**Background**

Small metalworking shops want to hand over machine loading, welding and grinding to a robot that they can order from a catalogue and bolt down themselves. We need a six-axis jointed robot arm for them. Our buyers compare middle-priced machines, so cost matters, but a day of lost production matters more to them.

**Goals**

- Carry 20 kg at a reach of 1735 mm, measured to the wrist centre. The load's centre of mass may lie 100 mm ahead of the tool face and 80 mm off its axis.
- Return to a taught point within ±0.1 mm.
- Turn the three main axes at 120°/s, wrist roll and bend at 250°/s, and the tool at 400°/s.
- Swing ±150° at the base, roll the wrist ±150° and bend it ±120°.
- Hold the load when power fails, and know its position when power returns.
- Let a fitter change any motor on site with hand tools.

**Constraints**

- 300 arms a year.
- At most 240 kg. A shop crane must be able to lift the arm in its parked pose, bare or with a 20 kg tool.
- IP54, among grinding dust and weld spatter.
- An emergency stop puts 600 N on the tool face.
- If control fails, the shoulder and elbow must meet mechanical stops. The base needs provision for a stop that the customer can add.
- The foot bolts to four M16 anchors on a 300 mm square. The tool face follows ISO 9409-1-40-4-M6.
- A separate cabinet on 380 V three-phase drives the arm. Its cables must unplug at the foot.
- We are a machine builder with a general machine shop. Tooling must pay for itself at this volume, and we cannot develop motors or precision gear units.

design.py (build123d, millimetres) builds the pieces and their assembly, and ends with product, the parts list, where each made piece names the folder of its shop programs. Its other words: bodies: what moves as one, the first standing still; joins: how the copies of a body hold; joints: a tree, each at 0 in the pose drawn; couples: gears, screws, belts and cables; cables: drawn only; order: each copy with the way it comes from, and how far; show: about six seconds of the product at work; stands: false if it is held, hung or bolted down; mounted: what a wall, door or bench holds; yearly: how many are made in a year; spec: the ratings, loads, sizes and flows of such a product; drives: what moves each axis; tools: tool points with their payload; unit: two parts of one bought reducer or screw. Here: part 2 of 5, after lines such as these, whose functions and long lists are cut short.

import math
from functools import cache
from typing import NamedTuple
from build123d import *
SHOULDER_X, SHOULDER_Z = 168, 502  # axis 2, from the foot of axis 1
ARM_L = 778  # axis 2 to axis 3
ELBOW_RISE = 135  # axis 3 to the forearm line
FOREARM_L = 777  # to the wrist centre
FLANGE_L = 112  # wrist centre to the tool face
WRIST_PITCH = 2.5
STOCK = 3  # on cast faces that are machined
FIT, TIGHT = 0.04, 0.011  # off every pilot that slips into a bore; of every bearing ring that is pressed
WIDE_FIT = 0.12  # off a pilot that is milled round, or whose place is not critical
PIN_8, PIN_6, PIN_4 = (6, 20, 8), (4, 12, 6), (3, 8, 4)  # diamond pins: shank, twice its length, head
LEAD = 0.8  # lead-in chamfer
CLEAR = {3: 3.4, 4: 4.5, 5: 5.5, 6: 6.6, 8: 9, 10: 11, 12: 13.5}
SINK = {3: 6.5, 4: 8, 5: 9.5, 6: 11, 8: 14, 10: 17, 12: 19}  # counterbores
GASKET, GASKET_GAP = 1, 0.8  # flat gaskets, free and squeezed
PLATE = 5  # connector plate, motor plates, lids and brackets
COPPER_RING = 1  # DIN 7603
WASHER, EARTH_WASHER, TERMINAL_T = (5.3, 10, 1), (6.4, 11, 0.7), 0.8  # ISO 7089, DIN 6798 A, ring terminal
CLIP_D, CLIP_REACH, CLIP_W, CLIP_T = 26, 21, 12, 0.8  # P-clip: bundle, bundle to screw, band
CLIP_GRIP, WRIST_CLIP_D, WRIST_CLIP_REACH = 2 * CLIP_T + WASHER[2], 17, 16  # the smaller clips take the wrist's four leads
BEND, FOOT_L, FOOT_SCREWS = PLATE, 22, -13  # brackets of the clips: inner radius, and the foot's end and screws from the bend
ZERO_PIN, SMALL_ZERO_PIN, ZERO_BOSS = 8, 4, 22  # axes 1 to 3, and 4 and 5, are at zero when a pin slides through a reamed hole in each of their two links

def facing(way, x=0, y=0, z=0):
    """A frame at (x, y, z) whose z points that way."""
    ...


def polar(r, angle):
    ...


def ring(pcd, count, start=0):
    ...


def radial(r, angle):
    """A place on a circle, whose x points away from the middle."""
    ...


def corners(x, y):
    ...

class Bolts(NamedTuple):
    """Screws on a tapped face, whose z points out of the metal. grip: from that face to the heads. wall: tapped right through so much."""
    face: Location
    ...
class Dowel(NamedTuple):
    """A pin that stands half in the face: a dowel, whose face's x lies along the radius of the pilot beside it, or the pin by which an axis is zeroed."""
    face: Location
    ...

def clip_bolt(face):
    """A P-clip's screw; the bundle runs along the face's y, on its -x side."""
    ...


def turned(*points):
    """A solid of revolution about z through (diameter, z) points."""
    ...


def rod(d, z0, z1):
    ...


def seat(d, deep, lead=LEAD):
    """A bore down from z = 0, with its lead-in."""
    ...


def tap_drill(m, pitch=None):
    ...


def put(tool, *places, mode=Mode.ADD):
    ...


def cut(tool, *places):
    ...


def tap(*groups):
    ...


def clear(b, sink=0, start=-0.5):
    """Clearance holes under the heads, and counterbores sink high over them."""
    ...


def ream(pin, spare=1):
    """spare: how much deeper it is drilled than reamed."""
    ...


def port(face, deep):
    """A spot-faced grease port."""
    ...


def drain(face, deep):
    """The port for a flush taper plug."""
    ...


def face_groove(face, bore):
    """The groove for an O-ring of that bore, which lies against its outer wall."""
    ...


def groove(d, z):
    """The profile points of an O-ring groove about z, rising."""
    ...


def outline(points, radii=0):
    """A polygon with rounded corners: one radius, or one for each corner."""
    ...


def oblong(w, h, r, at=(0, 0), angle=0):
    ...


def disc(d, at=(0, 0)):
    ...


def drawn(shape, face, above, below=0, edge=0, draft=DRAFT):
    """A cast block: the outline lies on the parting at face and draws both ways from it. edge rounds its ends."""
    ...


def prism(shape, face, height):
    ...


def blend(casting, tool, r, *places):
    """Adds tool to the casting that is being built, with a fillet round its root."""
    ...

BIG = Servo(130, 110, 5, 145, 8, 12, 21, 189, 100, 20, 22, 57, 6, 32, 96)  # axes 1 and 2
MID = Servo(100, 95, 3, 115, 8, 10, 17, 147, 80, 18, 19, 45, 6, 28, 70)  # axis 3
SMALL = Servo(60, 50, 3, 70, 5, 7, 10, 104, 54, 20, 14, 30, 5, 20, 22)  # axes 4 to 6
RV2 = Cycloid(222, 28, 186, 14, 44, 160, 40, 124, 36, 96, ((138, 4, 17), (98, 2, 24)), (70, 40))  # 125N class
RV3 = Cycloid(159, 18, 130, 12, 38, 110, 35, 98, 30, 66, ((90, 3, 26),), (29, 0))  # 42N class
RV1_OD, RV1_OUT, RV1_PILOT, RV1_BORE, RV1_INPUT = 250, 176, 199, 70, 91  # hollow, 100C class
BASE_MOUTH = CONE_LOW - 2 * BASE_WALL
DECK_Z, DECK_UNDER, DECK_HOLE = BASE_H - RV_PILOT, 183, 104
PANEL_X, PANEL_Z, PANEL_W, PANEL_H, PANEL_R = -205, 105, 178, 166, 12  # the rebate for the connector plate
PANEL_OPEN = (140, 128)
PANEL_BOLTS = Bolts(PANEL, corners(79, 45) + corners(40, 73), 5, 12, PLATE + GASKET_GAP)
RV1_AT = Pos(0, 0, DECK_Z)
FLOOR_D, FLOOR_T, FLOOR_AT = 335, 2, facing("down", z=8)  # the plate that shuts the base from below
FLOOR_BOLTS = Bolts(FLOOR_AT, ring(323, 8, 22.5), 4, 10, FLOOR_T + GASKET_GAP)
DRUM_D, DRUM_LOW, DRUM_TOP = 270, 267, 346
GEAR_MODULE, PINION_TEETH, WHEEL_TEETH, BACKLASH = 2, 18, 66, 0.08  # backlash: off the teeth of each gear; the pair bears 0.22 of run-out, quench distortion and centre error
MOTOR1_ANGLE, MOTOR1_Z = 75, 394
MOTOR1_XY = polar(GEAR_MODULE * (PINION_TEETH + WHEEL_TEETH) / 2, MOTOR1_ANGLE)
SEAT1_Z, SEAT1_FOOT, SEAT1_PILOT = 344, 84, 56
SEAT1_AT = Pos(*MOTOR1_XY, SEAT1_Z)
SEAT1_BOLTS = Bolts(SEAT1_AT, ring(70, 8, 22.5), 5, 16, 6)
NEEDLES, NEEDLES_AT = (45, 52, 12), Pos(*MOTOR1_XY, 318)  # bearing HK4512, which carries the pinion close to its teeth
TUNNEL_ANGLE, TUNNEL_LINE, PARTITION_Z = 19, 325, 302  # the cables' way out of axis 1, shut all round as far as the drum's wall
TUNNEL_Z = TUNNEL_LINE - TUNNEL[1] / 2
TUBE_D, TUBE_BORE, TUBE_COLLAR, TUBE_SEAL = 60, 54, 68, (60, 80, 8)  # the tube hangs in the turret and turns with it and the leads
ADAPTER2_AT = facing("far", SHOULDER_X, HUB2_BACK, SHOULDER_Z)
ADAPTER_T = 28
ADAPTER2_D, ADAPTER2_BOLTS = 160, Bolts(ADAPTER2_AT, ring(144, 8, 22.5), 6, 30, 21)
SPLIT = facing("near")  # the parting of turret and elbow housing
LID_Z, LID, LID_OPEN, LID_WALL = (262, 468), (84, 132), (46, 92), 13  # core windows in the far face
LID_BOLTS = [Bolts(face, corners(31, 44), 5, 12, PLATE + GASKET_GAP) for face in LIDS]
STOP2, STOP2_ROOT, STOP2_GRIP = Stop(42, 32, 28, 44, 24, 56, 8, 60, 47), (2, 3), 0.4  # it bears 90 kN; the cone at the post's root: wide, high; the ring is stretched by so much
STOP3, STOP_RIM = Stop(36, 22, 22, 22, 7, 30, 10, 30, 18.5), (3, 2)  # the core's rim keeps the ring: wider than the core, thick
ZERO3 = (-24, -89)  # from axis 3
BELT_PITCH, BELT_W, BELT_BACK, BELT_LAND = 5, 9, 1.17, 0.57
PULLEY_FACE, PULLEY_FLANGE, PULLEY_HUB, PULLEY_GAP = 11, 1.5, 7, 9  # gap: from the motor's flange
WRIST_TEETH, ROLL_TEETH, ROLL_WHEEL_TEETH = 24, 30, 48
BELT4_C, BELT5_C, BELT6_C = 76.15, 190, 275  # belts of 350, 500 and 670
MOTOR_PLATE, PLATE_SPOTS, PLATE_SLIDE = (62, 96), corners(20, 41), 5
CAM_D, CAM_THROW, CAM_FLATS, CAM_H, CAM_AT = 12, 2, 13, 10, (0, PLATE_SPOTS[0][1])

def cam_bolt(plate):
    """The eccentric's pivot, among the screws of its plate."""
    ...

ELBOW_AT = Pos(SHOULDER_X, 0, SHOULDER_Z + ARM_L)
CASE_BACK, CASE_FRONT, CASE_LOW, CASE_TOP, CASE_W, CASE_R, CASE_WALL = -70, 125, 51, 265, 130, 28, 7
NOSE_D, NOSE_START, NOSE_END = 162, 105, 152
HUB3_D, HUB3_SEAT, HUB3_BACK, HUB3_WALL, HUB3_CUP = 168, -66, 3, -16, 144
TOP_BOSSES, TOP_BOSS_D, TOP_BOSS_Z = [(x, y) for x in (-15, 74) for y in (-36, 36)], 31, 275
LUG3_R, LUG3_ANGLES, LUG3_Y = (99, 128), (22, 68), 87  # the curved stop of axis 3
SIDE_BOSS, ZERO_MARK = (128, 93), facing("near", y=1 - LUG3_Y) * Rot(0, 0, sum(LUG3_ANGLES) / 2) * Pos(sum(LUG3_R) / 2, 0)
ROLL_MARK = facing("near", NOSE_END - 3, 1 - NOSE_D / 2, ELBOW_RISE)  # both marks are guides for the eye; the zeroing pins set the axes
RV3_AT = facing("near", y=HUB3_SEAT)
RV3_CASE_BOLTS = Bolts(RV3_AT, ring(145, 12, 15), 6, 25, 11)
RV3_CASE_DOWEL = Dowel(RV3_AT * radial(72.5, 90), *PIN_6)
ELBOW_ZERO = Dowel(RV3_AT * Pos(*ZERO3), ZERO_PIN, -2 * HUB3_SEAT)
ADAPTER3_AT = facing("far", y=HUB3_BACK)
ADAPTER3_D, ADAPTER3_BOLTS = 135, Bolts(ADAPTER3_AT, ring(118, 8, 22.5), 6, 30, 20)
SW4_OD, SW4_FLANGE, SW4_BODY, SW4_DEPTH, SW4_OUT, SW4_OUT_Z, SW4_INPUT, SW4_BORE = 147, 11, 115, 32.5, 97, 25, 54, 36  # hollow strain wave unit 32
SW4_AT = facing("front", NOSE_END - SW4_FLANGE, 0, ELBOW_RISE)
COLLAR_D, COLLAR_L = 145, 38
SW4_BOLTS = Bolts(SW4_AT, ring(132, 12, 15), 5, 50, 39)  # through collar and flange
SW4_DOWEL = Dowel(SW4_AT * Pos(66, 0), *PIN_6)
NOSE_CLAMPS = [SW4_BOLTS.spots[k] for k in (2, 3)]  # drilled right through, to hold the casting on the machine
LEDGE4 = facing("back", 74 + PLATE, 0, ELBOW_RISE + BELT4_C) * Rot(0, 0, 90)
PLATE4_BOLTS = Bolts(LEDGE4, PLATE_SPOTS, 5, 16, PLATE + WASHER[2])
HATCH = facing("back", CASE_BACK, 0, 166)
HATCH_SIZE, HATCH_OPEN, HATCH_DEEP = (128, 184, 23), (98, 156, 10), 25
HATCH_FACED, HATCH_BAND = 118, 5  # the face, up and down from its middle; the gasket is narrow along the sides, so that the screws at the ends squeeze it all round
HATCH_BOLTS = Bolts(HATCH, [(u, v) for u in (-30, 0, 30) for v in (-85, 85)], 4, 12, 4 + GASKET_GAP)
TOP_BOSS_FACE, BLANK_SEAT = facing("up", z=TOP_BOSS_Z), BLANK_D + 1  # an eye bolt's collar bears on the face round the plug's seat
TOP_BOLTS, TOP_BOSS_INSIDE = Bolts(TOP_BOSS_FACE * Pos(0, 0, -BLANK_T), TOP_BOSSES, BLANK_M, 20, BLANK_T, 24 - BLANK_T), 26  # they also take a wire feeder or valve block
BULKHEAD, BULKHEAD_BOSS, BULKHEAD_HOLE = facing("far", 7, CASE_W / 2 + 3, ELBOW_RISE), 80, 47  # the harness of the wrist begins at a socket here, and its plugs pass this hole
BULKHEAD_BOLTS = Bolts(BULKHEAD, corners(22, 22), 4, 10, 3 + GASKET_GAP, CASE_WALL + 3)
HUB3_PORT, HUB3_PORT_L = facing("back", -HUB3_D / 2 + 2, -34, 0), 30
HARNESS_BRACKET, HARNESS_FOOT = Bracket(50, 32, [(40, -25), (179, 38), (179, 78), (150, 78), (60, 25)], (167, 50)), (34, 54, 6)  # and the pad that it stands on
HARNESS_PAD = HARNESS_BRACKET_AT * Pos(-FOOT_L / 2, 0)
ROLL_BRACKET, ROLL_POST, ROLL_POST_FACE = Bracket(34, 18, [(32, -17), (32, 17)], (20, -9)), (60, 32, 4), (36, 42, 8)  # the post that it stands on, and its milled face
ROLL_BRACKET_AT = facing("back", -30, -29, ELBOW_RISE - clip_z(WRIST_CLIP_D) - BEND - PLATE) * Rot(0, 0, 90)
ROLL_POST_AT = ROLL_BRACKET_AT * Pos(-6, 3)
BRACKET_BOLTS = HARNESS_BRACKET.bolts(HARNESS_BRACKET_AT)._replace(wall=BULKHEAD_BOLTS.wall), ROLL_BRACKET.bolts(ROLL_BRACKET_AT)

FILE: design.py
@cache
def elbow_body():
    half = CASE_W / 2
    with BuildPart() as box:
        add(drawn(outline([(CASE_BACK - STOCK - 1, CASE_LOW), (CASE_FRONT + 1.5, CASE_LOW), (CASE_FRONT - 1.5, CASE_TOP + 0.8), (CASE_BACK - STOCK - 1, CASE_TOP + 0.8)]), SPLIT, half, draft=1))
        fillet([e for e in box.edges() if e.center().Z > CASE_TOP - 2 and e.center().Y < 1 - half], CASE_R)
        fillet([e for e in box.edges() if e.center().X > CASE_FRONT - 5 and e.center().Z > CASE_LOW + 5 and e.center().Y < -1], 8)
        mirror(about=Plane.XZ)
    with BuildSketch() as lug:
        with BuildLine():
            for r in LUG3_R:
                CenterArc((0, 0), r, LUG3_ANGLES[0], LUG3_ANGLES[1] - LUG3_ANGLES[0])
            for angle in LUG3_ANGLES:
                Line(polar(LUG3_R[0], angle), polar(LUG3_R[1], angle))
        make_face()
        fillet(lug.vertices(), 4)
    with BuildPart() as housing:
        add(box.part)
        nose = turned((0, NOSE_START), (NOSE_D - 4, NOSE_START + 1.5), (NOSE_D, NOSE_START + 3.5), (NOSE_D, NOSE_END + 10), (0, NOSE_END + 10)).moved(facing("front", z=ELBOW_RISE))
        blend(housing, nose & drawn(oblong(2 * (NOSE_END + STOCK) + 3, 600, 1), SPLIT, NOSE_D, NOSE_D), 4)
        add(drawn(disc(HUB3_D + 1), SPLIT, STOCK - HUB3_SEAT, half + 0.5, edge=2.5, draft=1))
        add(drawn(outline([(66, -67), (139, 52), (139, 100), (0, 100), (0, -67)], (18, 18, 0, 0, 0)), SPLIT, half, half, edge=12, draft=1))  # gusset
        blend(housing, drawn(lug.sketch, facing("near", y=-40), LUG3_Y - 40, edge=2.5), 4)
        blend(housing, drawn(disc(30, SIDE_BOSS), facing("near", y=-40), 46, edge=2.5), 2.5)
        blend(housing, drawn(disc(BULKHEAD_BOSS), BULKHEAD * Pos(0, 0, -8), 8 + STOCK, draft=5), 2.5)
        blend(housing, drawn(oblong(*HARNESS_FOOT), HARNESS_PAD * Pos(0, 0, -8), 8 + STOCK, draft=5), 2.5)
        add(drawn(disc(ZERO_BOSS + 2, ZERO3), SPLIT, STOCK - HUB3_SEAT, draft=1))
        add(drawn(oblong(40, 40, 6, (119, 220)), SPLIT, 14, 14, edge=5))  # zeroing blocks of axis 4
        add(drawn(oblong(35, 26, 2, (137.5, 215)), SPLIT, 10, 10, edge=1.5))
        blend(housing, drawn(disc(TOP_BOSS_D + 1), facing("up", z=CASE_TOP - 20), TOP_BOSS_Z + 2 - CASE_TOP + 20), 4, *[Pos(*spot) for spot in TOP_BOSSES])
        cut(drawn(disc(HUB3_CUP + 3), facing("far", y=half + 5), 0, half + 4, edge=1.5))  # motor 3 stands in this cup
        add(drawn(disc(ADAPTER3_D + 1), SPLIT, 0, HUB3_BACK + STOCK))
    return housing.part


@cache
def elbow_rooms():
    """The cores: motor room with hatch and nose, and the room of reducer 3."""
    half = CASE_W / 2 - CASE_WALL
    with BuildPart() as room:
        side = outline([(CASE_BACK + 14, CASE_LOW + 8), (40, CASE_LOW + 8), (40, -10), (80, -10), (CASE_FRONT - 9, 48), (CASE_FRONT - 9, CASE_TOP - 8), (CASE_BACK + 14, CASE_TOP - 8)])
        add(prism(side, facing("near", y=half), 2 * half))
        add(prism(outline([(-half, 66), (-45, 58), (-45, -20), (half - 1, -20), (half - 1, 58), (half, 66), (half, CASE_TOP - 8), (-half, CASE_TOP - 8)], (0, 0, 0, 0, 0, 0, 21, 21)), facing("front", -100), 260), mode=Mode.INTERSECT)
        cut(rod(HUB3_D - 4, -80, 80), SPLIT)
        cut(rod(NOSE_D - 10, NOSE_START + 2, NOSE_END), facing("front", z=ELBOW_RISE))
        for way in (1, -1):  # ledges for the plate of motor 4
            cut(prism(oblong(56, 40, 6, (0, way * 54.5)), LEDGE4 * Pos(0, 0, -45), 42))
        cut(rod(13, -4, 2), *PLATE4_BOLTS.places(), *cam_bolt(PLATE4_BOLTS).places())
        cut(rod(TOP_BOSS_INSIDE, -TOP_BOLTS.wall, 0), *TOP_BOLTS.places())
        cut(prism(oblong(*ROLL_POST, (2 - ROLL_POST[0] / 2, 0)), ROLL_BRACKET_AT * Pos(0, 0, -18), 18 + STOCK))
        add(prism(oblong(*HATCH_OPEN), HATCH * Pos(0, 0, -16), 26))
        put(rod(SW4_BODY - 2 * STOCK, -SW4_DEPTH - 5, 20), SW4_AT)
    with BuildPart() as hub:
        inside, wall = RV3.pilot - 5, HUB3_SEAT - HUB3_WALL
        put(turned((0, -80), (RV3.hole - 2 * STOCK, -80), (RV3.hole - 2 * STOCK, wall), (inside - 6, wall), (inside, wall + 3), (inside, 10), (0, 10)), RV3_AT)
    return room.part, hub.part


def make_elbow_housing():
    with BuildPart() as housing:
        add(elbow_body())
        for room in elbow_rooms():
            cut(room)
        cut(prism(outline(corners(70, HATCH_FACED)), HATCH, 10))
        cut(rod(220, SW4_FLANGE, SW4_FLANGE + 10), SW4_AT)
        cut(seat(SW4_OD + 1, SW4_FLANGE), SW4_AT * Pos(0, 0, SW4_FLANGE))
        cut(seat(SW4_BODY, SW4_DEPTH + 2.5), SW4_AT)
        cut(rod(HUB3_D + 2, 0, 5), RV3_AT)
        cut(seat(RV3.pilot, RV3.pilot_l + 1), RV3_AT)
        cut(rod(ADAPTER3_D + 3, 0, 5), ADAPTER3_AT)
        cut(seat(RV3.hole, HUB3_BACK - HUB3_WALL + 0.5), ADAPTER3_AT)
        cut(rod(ZERO_BOSS + 6, 0, 5), ELBOW_ZERO.face)
        cut(rod(BULKHEAD_BOSS + 4, 0, 5), BULKHEAD)
        cut(seat(BULKHEAD_HOLE, 12), BULKHEAD)
        cut(prism(oblong(200, 140, 1, (30, 0)), TOP_BOSS_FACE, 5))
        cut(rod(BLANK_SEAT, 0, 5), *TOP_BOLTS.places())
        cut(rod(15, 0, 5), *PLATE4_BOLTS.places(), *cam_bolt(PLATE4_BOLTS).places())
        cut(prism(oblong(*HARNESS_FOOT), HARNESS_PAD, 5))
        cut(prism(oblong(*ROLL_POST_FACE), ROLL_POST_AT, 5))
        tap(RV3_CASE_BOLTS, ADAPTER3_BOLTS, SW4_BOLTS, PLATE4_BOLTS, cam_bolt(PLATE4_BOLTS), HATCH_BOLTS, TOP_BOLTS, BULKHEAD_BOLTS, *BRACKET_BOLTS)
        for pin in (RV3_CASE_DOWEL, SW4_DOWEL, ELBOW_ZERO):
            ream(pin)
        cut(rod(tap_drill(SW4_BOLTS.m), -SW4_DEPTH - 3, 0), *[SW4_AT * Pos(*spot) for spot in NOSE_CLAMPS])
        port(HUB3_PORT, HUB3_PORT_L)
        cut(prism(oblong(40, 2, 1), ZERO_MARK, 3))
        cut(prism(oblong(6, 2, 1), ROLL_MARK, 3))
    return housing.part


def elbow_cover_body():
    return drawn(oblong(*HATCH_SIZE), Location(), HATCH_DEEP - GASKET_GAP, STOCK, edge=21, draft=1.5)


def elbow_cover_room():
    return drawn(oblong(*HATCH_OPEN[:2], 16), Pos(0, 0, -STOCK), HATCH_DEEP - 3, 15, edge=14, draft=3)


def make_elbow_cover():
    with BuildPart() as cover:
        add(elbow_cover_body())
        cut(elbow_cover_room())
        cut(prism(oblong(200, 260, 1), facing("down"), 10))
        clear(HATCH_BOLTS._replace(face=Pos(0, 0, -GASKET_GAP)), sink=HATCH_DEEP)
    return cover.part


# ---------------------------------------------------------------- forearm: origin at the wrist centre
FOREARM_AT = Pos(SHOULDER_X + FOREARM_L, 0, SHOULDER_Z + ARM_L + ELBOW_RISE)
ROOT_X, ROOT_T, ROOT_PILOT, ROOT_PILOT_L = -566, 22, 90, 4  # the flange on axis 4
NECK_D, NECK_BORE, NECK_BLEND = 97, 83, 14
OVAL_C, OVAL_H, FORK_W, FORK_RIM = 293, 140, 160, 9  # C: between the centres of the round ends
GAP_W, GAP_X = 96, -124
WALL_IN, WALL_OUT, WALL_END, SIDE_WALL = 57, 66, -138, 10  # side walls of the motor room
CHEEK5, CHEEK6 = -57, 62  # faces for reducer 5 and for the bearing opposite
SW5_OD, SW5_FLANGE, SW5_PILOT, SW5_OUT, SW5_OUT_Z = 115, 17, 90, 80, 23  # flat strain wave unit 25
SW5_AT = facing("far", y=CHEEK5)
SW5_BOLTS = Bolts(facing("near", y=CHEEK5), ring(102, 12, 15), 4, 20, 12.5)
SW5_DOWEL = Dowel(SW5_BOLTS.face * Pos(-51, 0), *PIN_4)
THIN, THIN_BALL, THIN_FLOAT = (80, 100, 10), 5.6, 0.5  # bearing 6816; reducer 5 alone locates the wrist, so its inner ring slides on the trunnion, clear of the collar
WINDOWS = {"near": (-309, -144), "far": (-342, -144)}  # in the side walls of the motor room
WRIST_CLIP = facing("far", -318, -11, 18) * Rot(0, 0, 65)  # the clip that ends the leads' twist, on a post behind motor 6
ROOT_AT = facing("back", ROOT_X)
MOTOR5_AT, MOTOR6_AT = facing("near", -BELT5_C, -WALL_OUT), facing("far", -BELT6_C, WALL_OUT)
PLATE5_BOLTS, PLATE6_BOLTS = (Bolts(at, PLATE_SPOTS, 5, 16, PLATE + WASHER[2]) for at in (MOTOR5_AT, MOTOR6_AT))
COVER_H, COVER_INSET, COVER_SEAT, COVER_SCREW_R, NOTCH_W = 22, 10, 4, 65.5, 9
COVER_SCREWS = [((x, side * COVER_SCREW_R), side * 90) for x in (-OVAL_C, -194, -110, -12) for side in (1, -1)] + [
    (tuple(Vector(x, 0) + Vector(polar(COVER_SCREW_R, a)))[:2], a) for x, angles in ((0, (-45, 0, 45)), (-OVAL_C, (135, 180, 225))) for a in angles]
COVER_FACES = [facing("near", y=-FORK_W / 2), facing("far", y=FORK_W / 2)]
COVER_BOLTS = [Bolts(face, [spot for spot, _ in COVER_SCREWS], 4, 12, COVER_SEAT + GASKET_GAP) for face in COVER_FACES]
HUB4_AT = SW4_AT * Pos(0, 0, SW4_OUT_Z)  # the output ring of axis 4, in the elbow's frame
HUB4_L = FOREARM_L + ROOT_X - (NOSE_END - SW4_FLANGE + SW4_OUT_Z)
ROOT_BOLTS, ROOT_HEAD = Bolts(Pos(0, 0, HUB4_L), ring(128, 8, 22.5), 6, 30, ROOT_T - 0.4, 10), 13.44  # countersunk
ROOT_DOWEL = Dowel(Pos(0, 0, HUB4_L) * radial(54, 90), *PIN_6)
ZERO4, ZERO5 = (66, 0), polar(COVER_SCREW_R, -36)
FORK_ZERO = Dowel(COVER_FACES[1] * Pos(*ZERO5), SMALL_ZERO_PIN, FORK_W - GAP_W)  # the cover's gasket shuts it
FOREARM_ON_HUB = HUB4_AT.inverse() * ELBOW_AT.inverse() * FOREARM_AT


def oval(inset=0):
    return oblong(OVAL_C + OVAL_H - 2 * inset, OVAL_H - 2 * inset, OVAL_H / 2 - inset, (-OVAL_C / 2, 0))


@cache
def forearm_body():
    with BuildPart() as neck:
        with BuildSketch(Plane.XY) as half:
            Polygon((ROOT_X - 15, 0), (-330, 0), (-330, NECK_D / 2), (ROOT_X + ROOT_T + 0.3, NECK_D / 2), (ROOT_X + ROOT_T - 0.3, COLLAR_D / 2), (ROOT_X - 15, COLLAR_D / 2), align=None)
            fillet(half.vertices().sort_by_distance((ROOT_X + ROOT_T, NECK_D / 2, 0))[0], 3)
        revolve(axis=Axis.X)
        add(drawn(oblong(2 * (STOCK + ROOT_PILOT_L - ROOT_X) + 3, 300, 1), Location(), COLLAR_D, COLLAR_D), mode=Mode.INTERSECT)
    fork = prism(oval(), facing("near", y=FORK_W), 2 * FORK_W) & drawn(oblong(600, FORK_W + 2 * STOCK + 3, 4, (-OVAL_C / 2, 0)), Location(), OVAL_H, OVAL_H)
    with BuildPart() as forearm:
        add(fork)
        blend(forearm, neck.part, NECK_BLEND)
        for way in ("up", "down"):  # the gap between the cheeks
            cut(drawn(oblong(260, GAP_W, 24, (GAP_X + 130, 0)), facing(way), OVAL_H, draft=-1))
    return forearm.part


@cache
def forearm_room():
    """The core: neck, motor room and both belt cases."""
    inner = OVAL_H / 2 - 6.5
    with BuildPart() as room:
        with BuildSketch(Plane.XZ):
            add(oval(6.5))
            with Locations((WALL_END + 6 + 200, 0)):
                Rectangle(400, 200, mode=Mode.SUBTRACT)
        extrude(amount=WALL_IN, both=True)
        fillet(room.edges(), 5)
        put(rod(NECK_BORE, ROOT_X + 6, -320), facing("front"))
        put(rod(NECK_BORE - 7, ROOT_X - 20, -320), facing("front"))
        cut(drawn(disc(16), WRIST_CLIP * Pos(0, 0, -50), 50 + STOCK, draft=1))
        for way, side, cheek in (("near", -1, -CHEEK5), ("far", 1, CHEEK6)):
            back, front = WINDOWS[way]
            add(prism(oblong(front - back, 66, 6, ((back + front) / 2, 0)), facing(way, y=side * (WALL_IN - 6)), 20))
            add(prism(oval(FORK_RIM), facing(way, y=side * (WALL_OUT + STOCK)), 30))
            add(prism(oblong(112 + inner - 2.5, OVAL_H - 2 * FORK_RIM, 30, (-25.5, 0)), facing(way, y=side * (cheek + STOCK)), 20) & prism(oval(FORK_RIM), facing(way), 100))
        put(rod(SW5_PILOT - 2 * STOCK, -10, 10), SW5_AT)
        put(rod(THIN[1] - 11, -16, 10), facing("far", y=CHEEK6))
    return room.part


def make_forearm():
    with BuildPart() as forearm:
        add(forearm_body())
        cut(forearm_room())
        for face, motor in zip(COVER_FACES, (MOTOR5_AT, MOTOR6_AT)):
            cut(prism(oval(-5), face, 5))
            cut(prism(oblong(MOTOR_PLATE[0] + 10, MOTOR_PLATE[1] + 6, 8), motor, 5))
        cut(rod(SW5_OD + 3, 0, 5), SW5_BOLTS.face)
        cut(seat(SW5_PILOT, 11), SW5_BOLTS.face)
        cut(rod(SW5_OD + 3, 0, 5), facing("far", y=CHEEK6))
        cut(seat(THIN[1] - TIGHT, THIN[2]), facing("far", y=CHEEK6))
        cut(rod(THIN[1] - 5, -16, 0), facing("far", y=CHEEK6))
        cut(rod(17, 0, 5), WRIST_CLIP)
        spigot = ROOT_PILOT - WIDE_FIT
        cut(turned((spigot, 0), (160, 0), (160, 12), (0, 12), (0, ROOT_PILOT_L), (spigot - 2 * LEAD, ROOT_PILOT_L), (spigot, ROOT_PILOT_L - LEAD)), ROOT_AT)
        grip, hole = ROOT_BOLTS.grip, CLEAR[ROOT_BOLTS.m]
        cut(turned((0, -1), (hole, -1), (hole, grip - (ROOT_HEAD - hole) / 2), (ROOT_HEAD + 3, grip + 1.5), (0, grip + 1.5)), *ROOT_BOLTS.seen(FOREARM_ON_HUB).places())
        cut(rod(CLEAR[SMALL_ZERO_PIN], -1, ROOT_T + 1), FOREARM_ON_HUB.inverse() * Pos(*ZERO4, HUB4_L))
        for pin in (ROOT_DOWEL.seen(FOREARM_ON_HUB), SW5_DOWEL, FORK_ZERO):
            ream(pin)
        tap(clip_bolt(WRIST_CLIP), *COVER_BOLTS, *[b._replace(wall=SIDE_WALL) for b in (SW5_BOLTS, PLATE5_BOLTS, PLATE6_BOLTS, cam_bolt(PLATE5_BOLTS), cam_bolt(PLATE6_BOLTS))])
    return forearm.part


@cache
def wrist_cover_body():
    with BuildPart() as cover:
        for z, inset in ((0, 0), (COVER_SEAT, 0.1), (COVER_H, COVER_INSET)):
            with BuildSketch(Plane.XY.offset(z)):
                add(oval(inset))
        loft(ruled=True)
        fillet(cover.edges().group_by(Axis.Z)[-1], 6)
        add(drawn(oval(), Location(), 0, STOCK))
    return cover.part


def wrist_cover_room():
    return drawn(oval(12), Pos(0, 0, -STOCK), COVER_H + STOCK - 4, 15, edge=4, draft=8)


def make_wrist_cover():
    with BuildPart() as cover:
        add(wrist_cover_body())
        cut(wrist_cover_room())
        cut(prism(oval(-5), facing("down"), 10))
        cut(prism(oblong(29, NOTCH_W, NOTCH_W / 2, (10, 0)), Pos(0, 0, COVER_SEAT), COVER_H), *[Pos(*spot) * Rot(0, 0, angle) for spot, angle in COVER_SCREWS])  # the screws' pockets, open to the rim
        clear(COVER_BOLTS[0]._replace(face=Pos(0, 0, -GASKET_GAP)))
    return cover.part


# ---------------------------------------------------------------- plates of the base and battery board
SOCKET, SOCKET_CUT, SOCKET_H, SOCKET_V = (113, 44), (82, 35), 27, (-45, 13)  # heavy-duty housings, size 16B, with room for both hoods
PLATE_OUT = Pos(0, 0, PLATE)
SOCKET_BOLTS = [Bolts(PLATE_OUT * Pos(0, v), corners(51.5, 16), 4, 10, 5, PLATE) for v in SOCKET_V]
BOARD, BOARD_R, BOARD_T, BOARD_V, BOARD_HOLES, BOARD_LIFT = (116, 30), 2, 1.6, 48, corners(53, 10), 6
CELL_X, BOARD_PLUG_X = 8, 44
STANDOFF_THREAD = 4.5
STANDOFFS = Bolts(facing("down", y=BOARD_V), BOARD_HOLES, 3, PLATE, 0, PLATE)  # their studs, which end flush with the plate
BOARD_AT = Pos(0, BOARD_V, -BOARD_LIFT) * Rot(0, 180, 0)
BOARD_BOLTS = Bolts(BOARD_AT, BOARD_HOLES, 3, 5, BOARD_T)


def sheet(shape, thickness, holes=(), openings=()):
    """A flat piece on z = 0, with its (diameter, spots) holes and its openings."""
    with BuildPart() as flat:
        with BuildSketch():
            add(shape)
            for opening in openings:
                add(opening, mode=Mode.SUBTRACT)
            for d, spots in holes:
                with Locations(*spots):
                    Circle(d / 2, mode=Mode.SUBTRACT)
        extrude(amount=thickness)
    return flat.part


def panel_outline():
    return oblong(PANEL_W - 2, PANEL_H - 2, PANEL_R)


def panel_blank():
    return sheet(panel_outline(), PLATE, [(CLEAR[5], PANEL_BOLTS.spots)], [oblong(*SOCKET_CUT, 2, (0, v)) for v in SOCKET_V])


def make_connector_plate():
    with BuildPart() as plate:
        add(panel_blank())
        tap(*SOCKET_BOLTS, STANDOFFS)
    return plate.part


def make_connector_gasket():
    return sheet(panel_outline(), GASKET, [(CLEAR[5], PANEL_BOLTS.spots)], [oblong(*PANEL_OPEN, 10)])


def make_floor_plate():
    return sheet(disc(FLOOR_D), FLOOR_T, [(CLEAR[4], FLOOR_BOLTS.spots)])


def make_floor_gasket():
    return sheet(disc(FLOOR_D), GASKET, [(CLEAR[4], FLOOR_BOLTS.spots), (BASE_MOUTH, [(0, 0)])])


def make_battery_board():
    return sheet(oblong(*BOARD, BOARD_R), BOARD_T, [(3.2, BOARD_HOLES), (2.64, [(CELL_X - 2.75, -6), (CELL_X - 49.23, 6)])])  # the small holes take the cell holder's pegs


# ---------------------------------------------------------------- drive of axis 1
RV1_CASE, RV1_TOP = (6, DRUM_LOW - DECK_Z), 82  # over the deck: the case's flange, the end of the hollow input
RV1_DRAIN = Rot(0, 0, 105) * facing("front", RV1_OD / 2, 0, 15), (RV1_OD - RV1_OUT) / 2  # at the foot of the case, where the old grease is let out
HOLDER_D, HOLDER_T, TUBE_END = 100, 11, 186  # the ring under the carrier that holds the tube's seal
HOLDER_AT, TUBE_BOLTS = RV1_AT * facing("down"), Bolts(facing("down"), ring(91, 4, 45), 5, 20, HOLDER_T)
WHEEL_AT = RV1_AT * Pos(0, 0, RV1_TOP) * Rot(0, 0, MOTOR1_ANGLE)
WHEEL_W, WHEEL_RECESS, WHEEL_BORE = 16, 3, 68
WHEEL_BOLTS = Bolts(Location(), ring(80, 6), 5, 16, 7)
MOTOR1_AT = facing("down", *MOTOR1_XY, MOTOR1_Z) * Rot(0, 0, 180)
ROTOR1_AT = MOTOR1_AT * Rot(0, 0, 15)  # a gap of the pinion faces the wheel
SLEEVE_START, PINION_NECK, PINION_FACE = 8, (30, 78), (95, 113)  # from the motor's flange
KEY_RELIEF, END_SCREW_GRIP = 29, 28
SEAT1_H, SEAT1_PLATE, SEAT1_NECK, SEAT1_CONE, SEAT1_SEAL_Z = MOTOR1_Z - SEAT1_Z, 13, (60, 15), (102, 110), 28
PINION_SEAL, BIG_SEAL, MID_SEAL, ROLL_SEAL = (NEEDLES[0], 55, 7), (40, 52, 7), (35, 47, 7), (105, 120, 8)
CORD_Z = -5  # the O-ring on a pilot, from its shoulder


def motor_bolts(servo, face, length, wall=0):
    return Bolts(face, ring(servo.pcd, 4, 45), servo.m, length, servo.flange, wall)


def end_bolt(servo):
    return Bolts(Pos(0, 0, servo.shaft_l), [(0, 0)], 6, 40, END_SCREW_GRIP + COPPER_RING)


MOTOR1_BOLTS = motor_bolts(BIG, Pos(0, 0, SEAT1_H), 25, SEAT1_PLATE)


def pilot(d, deep):
    """The profile points of a pilot below z = 0, with lead-in and O-ring groove, rising."""
    d -= FIT
    return [(d - 2 * LEAD, -deep), (d, LEAD - deep), *groove(d, CORD_Z), (d, 0)]


def mouth(d, z, way=1):
    """The profile points of a bore's lead-in at z, from the face inward; way: where the face looks."""
    return [(d + 2 * LEAD, z), (d, z - way * LEAD)]

def spur_outline(teeth):
    """Involute teeth, 20 degrees, one of them on +x."""
    pitch_r, alpha = GEAR_MODULE * teeth / 2, math.radians(20)
    base_r, tip_r, root_r = pitch_r * math.cos(alpha), pitch_r + GEAR_MODULE, pitch_r - 1.25 * GEAR_MODULE
    involute = lambda r: math.tan(a := math.acos(min(base_r / r, 1))) - a
    half = lambda r: math.degrees((math.pi * GEAR_MODULE / 2 - BACKLASH) / (2 * pitch_r) + involute(pitch_r) - involute(r))
    form_r = root_r + 0.28 * GEAR_MODULE
    radii = [form_r + (tip_r - form_r) * k / 4 for k in range(5)]
    with BuildLine() as tooth:
        for side in (1, -1):
            Spline(*[polar(r, side * half(r)) for r in radii])
        Line(polar(tip_r, -half(tip_r)), polar(tip_r, half(tip_r)))
        ThreePointArc(polar(form_r, half(form_r)), polar(root_r, 180 / teeth), polar(form_r, 360 / teeth - half(form_r)))
    with BuildSketch() as wheel:
        make_face([edge.rotate(Axis.Z, k * 360 / teeth) for k in range(teeth) for edge in tooth.edges()])
    return wheel.sketch


def keyway(d, w, z0, z1):
    """A hub's keyway toward +x, DIN 6885."""
    return Box(d / 2 + keyway_deep(w), w, z1 - z0, align=(Align.MIN, Align.CENTER, Align.MIN), mode=Mode.PRIVATE).moved(Pos(0, 0, z0))


def keyway_deep(w):
    return {5: 2.3, 6: 2.8}[w]


def tube_profile():
    """Collar, flange and seal track; both mouths flare."""
    collar, flange = TUBE_COLLAR + 0.08, PARTITION_Z - 2.5
    return [(TUBE_BORE + 2, TUBE_END), (TUBE_D - 2, TUBE_END), (TUBE_D, TUBE_END + 3), (TUBE_D, flange), (80, flange), (80, PARTITION_Z), (collar, PARTITION_Z), (collar, TUNNEL_Z - 1), (TUBE_COLLAR - 1, TUNNEL_Z),
            (TUBE_BORE + 10, TUNNEL_Z), (TUBE_BORE + 4, TUNNEL_Z - 2), (TUBE_BORE, TUNNEL_Z - 6), (TUBE_BORE, TUBE_END + 3)]


def make_cable_tube():
    return turned(*tube_profile())


def holder_profile():
    floor = HOLDER_T - TUBE_SEAL[2]
    return [(TUBE_D + 2, floor), (TUBE_D + 2, -9), *pilot(RV1_BORE, 9), (HOLDER_D, 0), (HOLDER_D, HOLDER_T - 0.5), (HOLDER_D - 1, HOLDER_T), *mouth(TUBE_SEAL[1], HOLDER_T), (TUBE_SEAL[1], floor)]


def make_seal_holder():
    with BuildPart() as holder:
        add(turned(*holder_profile()))
        clear(TUBE_BOLTS._replace(face=Location()))
    return holder.part


def wheel_profile():
    low, high, d = -WHEEL_RECESS, WHEEL_W - WHEEL_RECESS, GEAR_MODULE * (WHEEL_TEETH + 2)
    return [(WHEEL_BORE, high), (WHEEL_BORE, 0), (RV1_INPUT, 0), *mouth(RV1_INPUT, low, -1)[::-1], (d, low), (d, high)]


def make_centre_gear():
    with BuildPart() as wheel:
        add(prism(spur_outline(WHEEL_TEETH), Pos(0, 0, -WHEEL_RECESS), WHEEL_W))
        cut(rod(WHEEL_BORE, -5, WHEEL_W))
        cut(seat(RV1_INPUT, WHEEL_RECESS), facing("down", z=-WHEEL_RECESS))
        clear(WHEEL_BOLTS, sink=10)
    return wheel.part


def sleeve_bore(servo, end):
    """The inside of a gear that sits on the motor's shaft: mouth, seat, chip groove and the end screw's hole."""
    floor, head = servo.shaft_l, servo.shaft_l + END_SCREW_GRIP
    start = floor - 5 - servo.key_l
    return [(KEY_RELIEF, SLEEVE_START), (KEY_RELIEF, start), (servo.shaft, start), (servo.shaft, floor - 5), (KEY_RELIEF, floor - 5), (KEY_RELIEF, floor), (CLEAR[6], floor),
            (CLEAR[6], head), (SINK[6], head), (SINK[6], end)]


def pinion_profile():
    """One ground track serves the seal and the needles; the teeth pass through both with room to spare."""
    d, tip, (neck, neck_z), (start, end) = NEEDLES[0], GEAR_MODULE * (PINION_TEETH + 2), PINION_NECK, PINION_FACE
    return [*sleeve_bore(BIG, end), (tip - 2, end), (tip, end - 1), (tip, start), (neck, start), (neck, neck_z), (d - 3, neck_z), (d, neck_z - 3), (d, SLEEVE_START + 1), (d - 2, SLEEVE_START)]


def make_pinion():
    with BuildPart() as pinion:
        add(turned(*pinion_profile()))
        cut(prism(disc(50) - spur_outline(PINION_TEETH), Pos(0, 0, PINION_FACE[0]), 30))
        cut(keyway(BIG.shaft, BIG.key, SLEEVE_START, BIG.shaft_l - 1))
    return pinion.part


def seat1_profile():
    (neck, neck_z), under, floor = SEAT1_NECK, SEAT1_H - SEAT1_PLATE, SEAT1_H - BIG.spigot_l - 1
    (track, seal, _), nose = PINION_SEAL, NEEDLES_AT.position.Z + NEEDLES[2] + 0.5 - SEAT1_Z  # the nose keeps the needle bearing in its seat
    return [(track + 2, nose), (NEEDLES[1] - 1, nose), (NEEDLES[1] - 1, -9), *pilot(SEAT1_PILOT, 9), (SEAT1_FOOT, 0), (SEAT1_FOOT, 6), (neck, 6), (neck, neck_z), (SEAT1_CONE[0], neck_z), (SEAT1_CONE[1], under), (168, under),
            (168, SEAT1_H), *mouth(BIG.spigot, SEAT1_H), (BIG.spigot, floor), *mouth(seal, floor), (seal, SEAT1_SEAL_Z), (track + 2, SEAT1_SEAL_Z)]


def seat1_outline():
    return oblong(BIG.size, BIG.size, 21)


def make_motor_seat():
    with BuildPart() as motor_seat:
        add(turned(*seat1_profile()))
        cut(prism(disc(200) - seat1_outline(), Location(), SEAT1_H))
        clear(SEAT1_BOLTS.seen(SEAT1_AT))
        cut(rod(SINK[5], SEAT1_NECK[1] - 1, SEAT1_H), *[Pos(*spot) for spot in SEAT1_BOLTS.spots])  # the screws and their key go in through these
        tap(MOTOR1_BOLTS)
    return motor_seat.part


# ---------------------------------------------------------------- drives of axes 2 and 3
MOTOR_ON_ADAPTER = Pos(0, 0, ADAPTER_T) * Rot(180, 0, 0)
MOTOR2_AT, MOTOR3_AT = ADAPTER2_AT * MOTOR_ON_ADAPTER * Rot(0, 0, -90), ELBOW_AT * ADAPTER3_AT * MOTOR_ON_ADAPTER  # the plugs of motor 2 point down, those of motor 3 forward
MOTOR2_BOLTS, MOTOR3_BOLTS = (motor_bolts(servo, Pos(0, 0, ADAPTER_T), 25) for servo in (BIG, MID))
ADAPTER_PILOT = 10
LID_PLATE, LID_CLIP_BOLT = (80, 128, 18), Bolts(Pos(0, -46, PLATE), [(CLIP_REACH, 0)], 5, 8, CLIP_GRIP, PLATE)


def adapter_profile(d, rv, servo, seal):
    floor = ADAPTER_T - servo.spigot_l - 1
    return [(seal[0] + 2, floor), (seal[0] + 2, seal[2] + 1 - ADAPTER_PILOT), (seal[1], seal[2] + 1 - ADAPTER_PILOT), *mouth(seal[1], -ADAPTER_PILOT, -1)[::-1], *pilot(rv.hole, ADAPTER_PILOT),
            (d, 0), (d, ADAPTER_T - 0.5), (d - 1, ADAPTER_T), *mouth(servo.spigot, ADAPTER_T), (servo.spigot, floor)]


def adapter(d, rv, servo, seal, fixing, motor):
    with BuildPart() as plate:
        add(turned(*adapter_profile(d, rv, servo, seal)))
        clear(fixing._replace(face=Location()), sink=10)
        tap(motor)
    return plate.part


def make_shoulder_adapter():
    return adapter(ADAPTER2_D, RV2, BIG, BIG_SEAL, ADAPTER2_BOLTS, MOTOR2_BOLTS)


def make_elbow_adapter():
    return adapter(ADAPTER3_D, RV3, MID, MID_SEAL, ADAPTER3_BOLTS, MOTOR3_BOLTS)


def lid_blank():
    return sheet(oblong(*LID_PLATE), PLATE, [(CLEAR[5], LID_BOLTS[0].spots)])


def make_arm_lid():
    with BuildPart() as lid:
        add(lid_blank())
        tap(LID_CLIP_BOLT)
    return lid.part


def make_lid_gasket():
    return sheet(oblong(*LID_PLATE), GASKET, [(CLEAR[5], LID_BOLTS[0].spots)], [oblong(*LID_OPEN, 20)])


def stop_core_profile(stop):
    """z = 0 is the arm's face. The core of axis 3 has a rim; that of axis 2 is a plain post on a wide spigot."""
    d, floor, (wide, high) = stop.spigot_d - WIDE_FIT, stop.grip - stop.spigot, STOP2_ROOT
    rim, under = stop.core + STOP_RIM[0], stop.h - STOP_RIM[1]
    post = [(d, 0), (stop.core + 2 * wide, 0), (stop.core, high), (stop.core, under), (stop.core - 2, stop.h)] if stop is STOP2 else [(d, under), (rim, under), (rim, stop.h - 0.5), (rim - 1, stop.h)]
    return [(CLEAR[stop.m], -stop.spigot), (d - 1, -stop.spigot), (d, 0.5 - stop.spigot), *post, (SINK[stop.m], stop.h), (SINK[stop.m], floor), (CLEAR[stop.m], floor)]


def make_stop_core(stop):
    return turned(*stop_core_profile(stop))


def buffer_profile(stop):
    top, bore, (wide, high) = stop.h - STOP_RIM[1], stop.core - STOP2_GRIP, STOP2_ROOT
    if stop is STOP2:
        return [(bore, high + 1), (stop.core + 2 * wide + 1, 0), (stop.d - 2, 0), (stop.d, 1), (stop.d, top), (bore, top)]
    return [(stop.core, 0), (stop.d, 0), (stop.d, top - 1), (stop.d - 2, top), (stop.core, top)]


def make_stop_buffer(stop):
    return turned(*buffer_profile(stop))


def bracket_foot(b):
    return outline([(0, -b.width / 2), (0, b.width / 2), (-FOOT_L, b.width / 2), (-FOOT_L, -b.width / 2)], (0, 0, 6, 6))


def bracket_leg(b):
    """Its x is the height over the foot's face."""
    return outline([(BEND + PLATE, -b.width / 2), *b.leg, (BEND + PLATE, b.width / 2)], (0, *[6] * len(b.leg), 0))


def make_bracket(b):
    with BuildPart() as bracket:
        add(sheet(bracket_foot(b), PLATE, [(CLEAR[5], b.bolts().spots)]))
        revolve(bracket.faces().sort_by(Axis.X)[-1], Axis((0, 0, BEND + PLATE), (0, -1, 0)), 90)
        add(prism(bracket_leg(b), facing("back", BEND + PLATE) * Rot(0, 0, 90), PLATE))
        tap(b.clip_bolt())
    return bracket.part


# ---------------------------------------------------------------- drive of axis 4
SW4_INPUT_Z, HUB4_FLOOR, HUB4_CUP, HUB4_STEP = -39.5, 10, 84, (119, 25, 35)
HUB4_BOLTS = Bolts(Location(), ring(72, 12), 5, 16, HUB4_FLOOR)
HUB4_DOWEL, COLLAR_DOWEL = Dowel(facing("down") * radial(36, -45), *PIN_6), Dowel(facing("down", -66, 0, SW4_FLANGE), *PIN_6)
HUB4_ZERO, COLLAR_ZERO = Dowel(Pos(*ZERO4, HUB4_L), SMALL_ZERO_PIN, 20), Dowel(Pos(*ZERO4, SW4_FLANGE + COLLAR_L), SMALL_ZERO_PIN, 12)
SLEEVE_D, SLEEVE_BORE, SLEEVE_L, SLEEVE_FLANGE = 34, 29, 96, (62, 4)
SLEEVE_BOLTS = Bolts(Pos(0, 0, HUB4_FLOOR), ring(52, 3, 15), 4, 12, SLEEVE_FLANGE[1], HUB4_FLOOR)
ROLL_WHEEL_AT = SW4_AT * Pos(0, 0, SW4_INPUT_Z) * Rot(180, 0, 0)
ROLL_WHEEL, ROLL_WHEEL_BOLTS = (4, 18), Bolts(Location(), ring(45, 6), 4, 16, 10)  # its teeth, from the reducer's input end
TOOTH_DEEP, TOOTH_R, TOOTH_FLARE, TIP_R = 2.16, 1.56, 5, 0.48  # the groove of HTD 5M: depth, floor, each flank's angle, and the radius to the rim
PLATE_MOTOR_BOLTS = motor_bolts(SMALL, facing("down"), 12, PLATE)


def pulley_d(teeth):
    return teeth * BELT_PITCH / math.pi - 2 * BELT_LAND


def groove_side(teeth, off=0):
    """One side of a groove on +x, or a line so far off it: the floor's centre and middle, both ends of the flank, the tip's centre and end."""
    r, along, into = pulley_d(teeth) / 2, Vector(polar(1, TOOTH_FLARE)), Vector(polar(1, TOOTH_FLARE + 90))
    floor = Vector(r - TOOTH_DEEP + TOOTH_R, 0)
    tip = floor + into * (TOOTH_R + TIP_R)
    tip += along * (math.sqrt((r - TIP_R) ** 2 - tip.dot(into) ** 2) - tip.dot(along))
    return floor, floor - (TOOTH_R - off, 0), floor + into * (TOOTH_R - off), tip - into * (TIP_R + off), tip, tip.normalized() * (r + off)


def pulley_outline(teeth):
    _, middle, low, high, _, rim = groove_side(teeth)
    with BuildLine() as tooth:
        flank = [Line(low, high), TangentArc(high, rim, tangent=high - low)]
        mirror(flank, Plane.XZ)
        ThreePointArc(low, middle, (low.X, -low.Y))
        RadiusArc(rim, Vector(rim.X, -rim.Y).rotate(Axis.Z, 360 / teeth), -pulley_d(teeth) / 2)
    with BuildSketch() as wheel:
        make_face([edge.rotate(Axis.Z, k * 360 / teeth) for k in range(teeth) for edge in tooth.edges()])
    return wheel.sketch


def collar_profile():
    low, high = SW4_FLANGE, SW4_FLANGE + COLLAR_L
    return [*mouth(SW4_BODY, low, -1)[::-1], (COLLAR_D, low), (COLLAR_D, high - 0.5), (COLLAR_D - 1, high), *mouth(ROLL_SEAL[1], high), (ROLL_SEAL[1], high - ROLL_SEAL[2]),
            (ROLL_SEAL[0] + 5, high - ROLL_SEAL[2]), (ROLL_SEAL[0] + 5, low + 10), (SW4_BODY, low + 10)]


def make_roll_collar():
    with BuildPart() as collar:
        add(turned(*collar_profile()))
        clear(SW4_BOLTS.seen(SW4_AT), sink=12)
        ream(COLLAR_DOWEL, 0)
        ream(COLLAR_ZERO)
    return collar.part


def hub4_profile():
    d, (step, start, end) = ROLL_SEAL[0], HUB4_STEP
    return [(SLEEVE_D, 2), (47, 2), (47, 0), (SW4_OUT, 0), *mouth(SW4_OUT, -4, -1)[::-1], (d - 2, -4), (d, -1), (d, start), (step, start), (step, end), (COLLAR_D - 1, end), (COLLAR_D, end + 0.5),
            (COLLAR_D, HUB4_L - 0.5), (COLLAR_D - 1, HUB4_L), *mouth(ROOT_PILOT, HUB4_L), (ROOT_PILOT, HUB4_L - 5), (HUB4_CUP, HUB4_L - 5), (HUB4_CUP, HUB4_FLOOR), *mouth(SLEEVE_D, HUB4_FLOOR)]


def make_roll_hub():
    with BuildPart() as hub:
        add(turned(*hub4_profile()))
        clear(HUB4_BOLTS)
        tap(SLEEVE_BOLTS, ROOT_BOLTS)
        ream(ROOT_DOWEL)
        ream(HUB4_ZERO)
        ream(HUB4_DOWEL, 0)
    return hub.part


def sleeve_profile():
    (d, t), tube = SLEEVE_FLANGE, SLEEVE_D - 0.1
    return [(SLEEVE_BORE + 2, -SLEEVE_L), (tube - 1, -SLEEVE_L), (tube, 0.5 - SLEEVE_L), (tube, 0), (d, 0), (d, t), (SLEEVE_BORE + 3, t), (SLEEVE_BORE, t - 1.5), (SLEEVE_BORE, 1 - SLEEVE_L)]


def make_cable_sleeve():
    with BuildPart() as sleeve:
        add(turned(*sleeve_profile()))
        clear(SLEEVE_BOLTS._replace(face=Location()))
    return sleeve.part


def roll_wheel_profile():
    (start, end), d = ROLL_WHEEL, pulley_d(ROLL_WHEEL_TEETH)
    return [(SLEEVE_D + 1, end), (SLEEVE_D + 1, 0), (SW4_INPUT, 0), *mouth(SW4_INPUT, -4, -1)[::-1], (64, -4), (64, start), (d, start), (d, end)]


def make_roll_pulley():
    with BuildPart() as pulley:
        add(turned(*roll_wheel_profile()))
        cut(prism(disc(90) - pulley_outline(ROLL_WHEEL_TEETH), Pos(0, 0, ROLL_WHEEL[0]), 20))
        clear(ROLL_WHEEL_BOLTS, sink=10)
    return pulley.part


def motor_plate_blank(bore):
    slots = [oblong(CLEAR[5] + PLATE_SLIDE, CLEAR[5], CLEAR[5] / 2, spot) for spot in PLATE_SPOTS]  # the plate slides to tension its belt
    with BuildSketch() as plate:
        add(oblong(*MOTOR_PLATE, 10))
        with Locations((0, CAM_AT[1] + CAM_D / 2 - CAM_THROW)):
            SlotOverall(2 * CAM_D + 0.4, CAM_D + 0.3, rotation=90, mode=Mode.SUBTRACT)  # the eccentric's notch
    return sheet(plate.sketch, PLATE, [(bore, [(0, 0)])], slots)


def cam_profile():
    """Round where it runs in the plate."""
    over_corners = CAM_FLATS / math.cos(math.radians(30))
    return [(0, 0), (CAM_D - 1, 0), (CAM_D, 0.5), (CAM_D, PLATE + 0.5), (over_corners, PLATE + 0.5), (over_corners, CAM_H), (0, CAM_H)]


def make_belt_eccentric():
    with BuildPart() as cam:
        with BuildSketch():
            RegularPolygon(CAM_FLATS / 2, 6, major_radius=False)
        extrude(amount=CAM_H)
        cut(annulus(0, 2 * CAM_FLATS, PLATE + 0.5))
        add(turned(*cam_profile()[:4], (0, PLATE + 0.5)))
        cut(rod(CLEAR[5], 0, CAM_H), Pos(0, -CAM_THROW))
    return cam.part


def make_motor_plate():
    with BuildPart() as plate:
        add(motor_plate_blank(SMALL.spigot))
        tap(PLATE_MOTOR_BOLTS)
    return plate.part


def make_elbow_gasket():
    return sheet(oblong(HATCH_OPEN[0] + 2 * HATCH_BAND, HATCH_SIZE[1] - 1, HATCH_SIZE[2] - 3), GASKET, [(CLEAR[4], HATCH_BOLTS.spots)], [oblong(*HATCH_OPEN)])


def make_wrist_gasket():
    return sheet(oval(0.3), GASKET, [(CLEAR[4], COVER_BOLTS[0].spots)], [oval(FORK_RIM)])


# ---------------------------------------------------------------- wrist: origin at its centre, the flange toward +x
WRIST_AT = FOREARM_AT * Rot(0, -WRIST_PITCH, 0)
WRIST_R, WRIST_W, WRIST_FRONT, WRIST_EDGE = 51, 92, 60, 1.5
SW6_X, SW6_OD, SW6_FLANGE, SW6_BODY, SW6_BODY_L, SW6_PILOT, SW6_OUT, SW6_OUT_Z = 66, 91, 12, 73, 26, 68, 68, 29  # strain wave unit 20
SW6_AT = facing("front", SW6_X)
SW6_BOLTS = Bolts(SW6_AT, ring(82, 8, 22.5), 4, 16, 7.5)
SW6_DOWEL = Dowel(SW6_AT * radial(41, 90), *PIN_4)
BEVEL_ROOM, BEVEL_WALL, BEVEL_WAY, SW6_SEAT = 60, 8, 44, 15
SW5_OUT_Y = CHEEK5 + SW5_OUT_Z
SW5_SEAT, SW5_CORD = facing("near", y=SW5_OUT_Y), 64  # the floor of its register, and the O-ring there
SW5_OUT_BOLTS = Bolts(facing("far", y=SW5_OUT_Y), ring(48, 8, 22.5), 6, 16, BEVEL_WALL)
TRUNNION_AT = facing("far", y=WRIST_W / 2)
SW5_OUT_DOWEL, WRIST_ZERO = Dowel(SW5_SEAT * Pos(25, 0), *PIN_4), Dowel(TRUNNION_AT * Pos(*ZERO5), SMALL_ZERO_PIN, 12)
SHAFT_BEARING, SHAFT_BEARING_Y, SHAFT_SEAL = (15, 28, 7), (36, 56), (15, 26, 7)  # 6902, and the seal that keeps the grease out of the belt case
RETAINER_D, RETAINER_BORE, RETAINER_T, RETAINER_PILOT, RETAINER_CORD = 57, 23, 8.5, 2, 33
TRUNNION_END = SHAFT_BEARING_Y[1] + SHAFT_BEARING[2] + RETAINER_PILOT - WRIST_W / 2
TRUNNION_BOLTS = Bolts(TRUNNION_AT, ring(70, 6, 30), 4, 30, TRUNNION_END)
RETAINER_BOLTS = Bolts(Pos(0, 0, TRUNNION_END), ring(46, 3, 60), 4, 12, 4.3)
BEVEL_MODULE, BEVEL_TEETH, BEVEL_FACE, BEVEL_TOE, BEVEL_BACK, BEVEL_HUB, SHIM = 1.5, 24, 8, 12, 35.5, 23, 0.5  # mitre pair, from the apex
PULLEY_Y = WALL_OUT + PULLEY_GAP
SHAFT_END, SHAFT_KEYS, KEY = PULLEY_Y + 21, (24, PULLEY_Y + 10.5), (5, 16, 3)  # keys: width, length, depth in the shaft
WRIST_PORT, WRIST_PORT_L = facing("up", 18, 0, WRIST_R - 1), 31
WRIST_DRAIN = facing("back", -WRIST_R), 23
FLANGE_AT = SW6_AT * Pos(0, 0, SW6_OUT_Z)
FLANGE_T, FLANGE_H = 8, FLANGE_L - SW6_X - SW6_OUT_Z
FLANGE_RIM, FLANGE_RECESS = 50, 25  # ISO 9409-1-40-4-M6
TOOL_BOLTS = Bolts(Pos(0, 0, FLANGE_H), ring(40, 4, 45), 6, 8, 0)  # ISO 9409-1-40-4-M6
TOOL_DOWEL = Dowel(Pos(0, 20, FLANGE_H), 6, 12)  # ISO 9409-1-40-4-M6
FLANGE_BOLTS = Bolts(Location(), ring(60, 8, 22.5), 4, 10, 3.5)
FLANGE_DOWEL = Dowel(facing("down") * radial(30, 90), *PIN_4)
NOTCH6, NOTCH6_D = Pos(SW6_BODY / 2, 0), 2.5  # axis 6 is at zero when the notches of flange and reducer are in line


def wrist_outline(front=WRIST_FRONT):
    with BuildSketch() as side:
        Circle(WRIST_R)
        Rectangle(front, 2 * WRIST_R, align=(Align.MIN, Align.CENTER))
    return side.sketch


def make_wrist_body():
    with BuildPart() as wrist:
        add(prism(wrist_outline(), facing("near", y=WRIST_W / 2), WRIST_W))
        chamfer([e for e in wrist.edges() if abs(e.center().Y) > 1 and e.center().X < WRIST_FRONT - 1], WRIST_EDGE)
        put(rod(SW6_OD, WRIST_FRONT - SW6_X, 0), SW6_AT)
        cut(seat(SW5_OUT, SW5_OUT_Y + WRIST_W / 2), facing("near", y=-WRIST_W / 2))
        cut(seat(BEVEL_ROOM, WRIST_W / 2 - SW5_OUT_Y - BEVEL_WALL), TRUNNION_AT)
        cut(seat(SW6_PILOT, SW6_SEAT), SW6_AT)
        cut(rod(BEVEL_WAY, 10 - SW6_X, 0), SW6_AT)
        clear(SW5_OUT_BOLTS)
        tap(SW6_BOLTS, TRUNNION_BOLTS)
        for pin in (SW5_OUT_DOWEL, SW6_DOWEL, WRIST_ZERO):
            ream(pin)
        face_groove(SW5_SEAT, SW5_CORD)
        port(WRIST_PORT, WRIST_PORT_L)
        drain(*WRIST_DRAIN)
    return wrist.part


def trunnion_profile():
    floor, collar, journal = SHAFT_BEARING_Y[0] - WRIST_W / 2, CHEEK6 + THIN_FLOAT - WRIST_W / 2, THIN[0] - FIT
    return [(RETAINER_BORE + 1, floor), (RETAINER_BORE + 1, floor - 3), *pilot(BEVEL_ROOM, 3 - floor), (THIN[0] - 2 * LEAD, 0), (journal, LEAD), (journal, collar), (THIN[0] + 5, collar),
            (THIN[0] + 5, TRUNNION_END), *mouth(SHAFT_BEARING[1], TRUNNION_END), (SHAFT_BEARING[1], floor)]


def make_trunnion():
    with BuildPart() as trunnion:
        add(turned(*trunnion_profile()))
        clear(TRUNNION_BOLTS._replace(face=Location()))
        tap(RETAINER_BOLTS)
        face_groove(RETAINER_BOLTS.face, RETAINER_CORD)
    return trunnion.part


def retainer_profile():
    d, floor = SHAFT_BEARING[1] - FIT, RETAINER_T - SHAFT_SEAL[2]
    return [(RETAINER_BORE, floor), (RETAINER_BORE, -RETAINER_PILOT), (d - 0.6, -RETAINER_PILOT), (d, 0.3 - RETAINER_PILOT), (d, 0), (RETAINER_D, 0), (RETAINER_D, RETAINER_T - 0.5), (RETAINER_D - 1, RETAINER_T),
            *mouth(SHAFT_SEAL[1], RETAINER_T), (SHAFT_SEAL[1], floor)]


def make_bearing_retainer():
    with BuildPart() as retainer:
        add(turned(*retainer_profile()))
        clear(RETAINER_BOLTS._replace(face=Location()), sink=5)
    return retainer.part


def cross_shaft_profile():
    end, d, w, (inner, outer) = SMALL.shaft - 0.02, SHAFT_BEARING[0] + TIGHT, SHAFT_BEARING[2], SHAFT_BEARING_Y
    return [(0, BEVEL_TOE), (end - 1, BEVEL_TOE), (end, BEVEL_TOE + 0.5), (end, inner), (d, inner + 0.5), (d, inner + w), (18.5, inner + w), (18.5, outer), (d, outer),
            (d, PULLEY_Y - 1.5), (end, PULLEY_Y), (end, SHAFT_END - 0.5), (end - 1, SHAFT_END), (0, SHAFT_END)]


def key_at(z):
    return facing("front", SMALL.shaft / 2 - KEY[2], 0, z) * Rot(0, 0, 90)


def make_cross_shaft():
    with BuildPart() as shaft:
        add(turned(*cross_shaft_profile()))
        for z in SHAFT_KEYS:
            cut(prism(oblong(KEY[1], KEY[0], KEY[0] / 2), key_at(z), 6))
    return shaft.part


def flange_profile():
    return [(0, 0), (SW6_OUT, 0), (SW6_OUT, -1.5), (SW6_OUT + 1, -2), (SW6_BODY, -2), (SW6_BODY, FLANGE_T - 1), (SW6_BODY - 2, FLANGE_T), (FLANGE_RIM - 0.02, FLANGE_T),
            (FLANGE_RIM - 0.02, FLANGE_H - LEAD), (FLANGE_RIM - 2 * LEAD, FLANGE_H), *mouth(FLANGE_RECESS, FLANGE_H), (FLANGE_RECESS, FLANGE_H - 6), (0, FLANGE_H - 6)]


def make_tool_flange():
    with BuildPart() as flange:
        add(turned(*flange_profile()))
        clear(FLANGE_BOLTS, sink=5)
        tap(TOOL_BOLTS)
        ream(TOOL_DOWEL)
        ream(FLANGE_DOWEL)
        cut(rod(NOTCH6_D, -3, FLANGE_T), NOTCH6)
    return flange.part


# ---------------------------------------------------------------- bought: motors
def shaft_key(d, w, z0, z1):
    """The key as it stands out of a bought shaft, toward +x."""
    return prism(oblong(z1 - z0, w, w / 2), facing("front", 0, 0, (z0 + z1) / 2) * Rot(0, 0, 90), d / 2 + keyway_deep(w) - 0.3)


def plugs(servo, straight=False):
    """Where the power and the encoder lead leave a motor: by the side of an angled plug, or the end of a straight one."""
    if servo is SMALL:
        return (servo.size / 2 + 7, 0, -servo.power_z - 8), (servo.size / 2 + 7, 0, 8 - servo.body - servo.cap_l / 2)
    encoder_z = -servo.body - servo.cap_l / 2 - 1
    if straight:
        return (servo.size / 2 + 49, 0, -servo.power_z), (servo.cap / 2 + 16, 0, encoder_z)
    return (0.77 * servo.size, 0.15 * servo.size, -servo.power_z), (servo.cap / 2 + 10, 7.5, encoder_z)


def servo_stator(s):
    inset = s.size / 2 - s.notch
    with BuildPart() as case:
        add(prism(oblong(s.size, s.size, s.notch * 0.6), facing("down"), s.body))
        for x, y in corners(inset + s.size / 4, inset + s.size / 4):  # room for the screws and their key
            cut(prism(oblong(s.size / 2, s.size / 2, s.notch * 0.3, (x, y)), facing("down", z=-s.flange), s.body))
        chamfer(case.edges().group_by(Axis.Z)[0], 1)
        add(turned((0, 0), (s.spigot, 0), (s.spigot, s.spigot_l - 0.5), (s.spigot - 1, s.spigot_l), (0, s.spigot_l)))
        cut(turned((0, 6), (s.shaft + 3.2, 6), (s.shaft + 3.2, -0.15 * s.body), (0.5 * s.size, -0.15 * s.body), (0.5 * s.size, -0.75 * s.body), (0.7 * s.size, -0.75 * s.body), (0.7 * s.size, -s.body), (0, -s.body)))
        cut(rod(CLEAR[s.m], -s.flange, 0), *[Pos(*spot) for spot in ring(s.pcd, 4, 45)])
        if s is SMALL:
            add(prism(oblong(20, 16, 2), facing("front", s.size / 2 - 1, 0, -s.power_z), 13))
        else:
            k = s.size / 130
            put(turned((0, -1), (48 * k, -1), (48 * k, 25 * k), (46 * k, 27 * k), (39 * k, 27 * k), (39 * k, 47 * k), (36 * k, 49 * k), (0, 49 * k)), facing("front", s.size / 2, 0, -s.power_z))
    return case.part
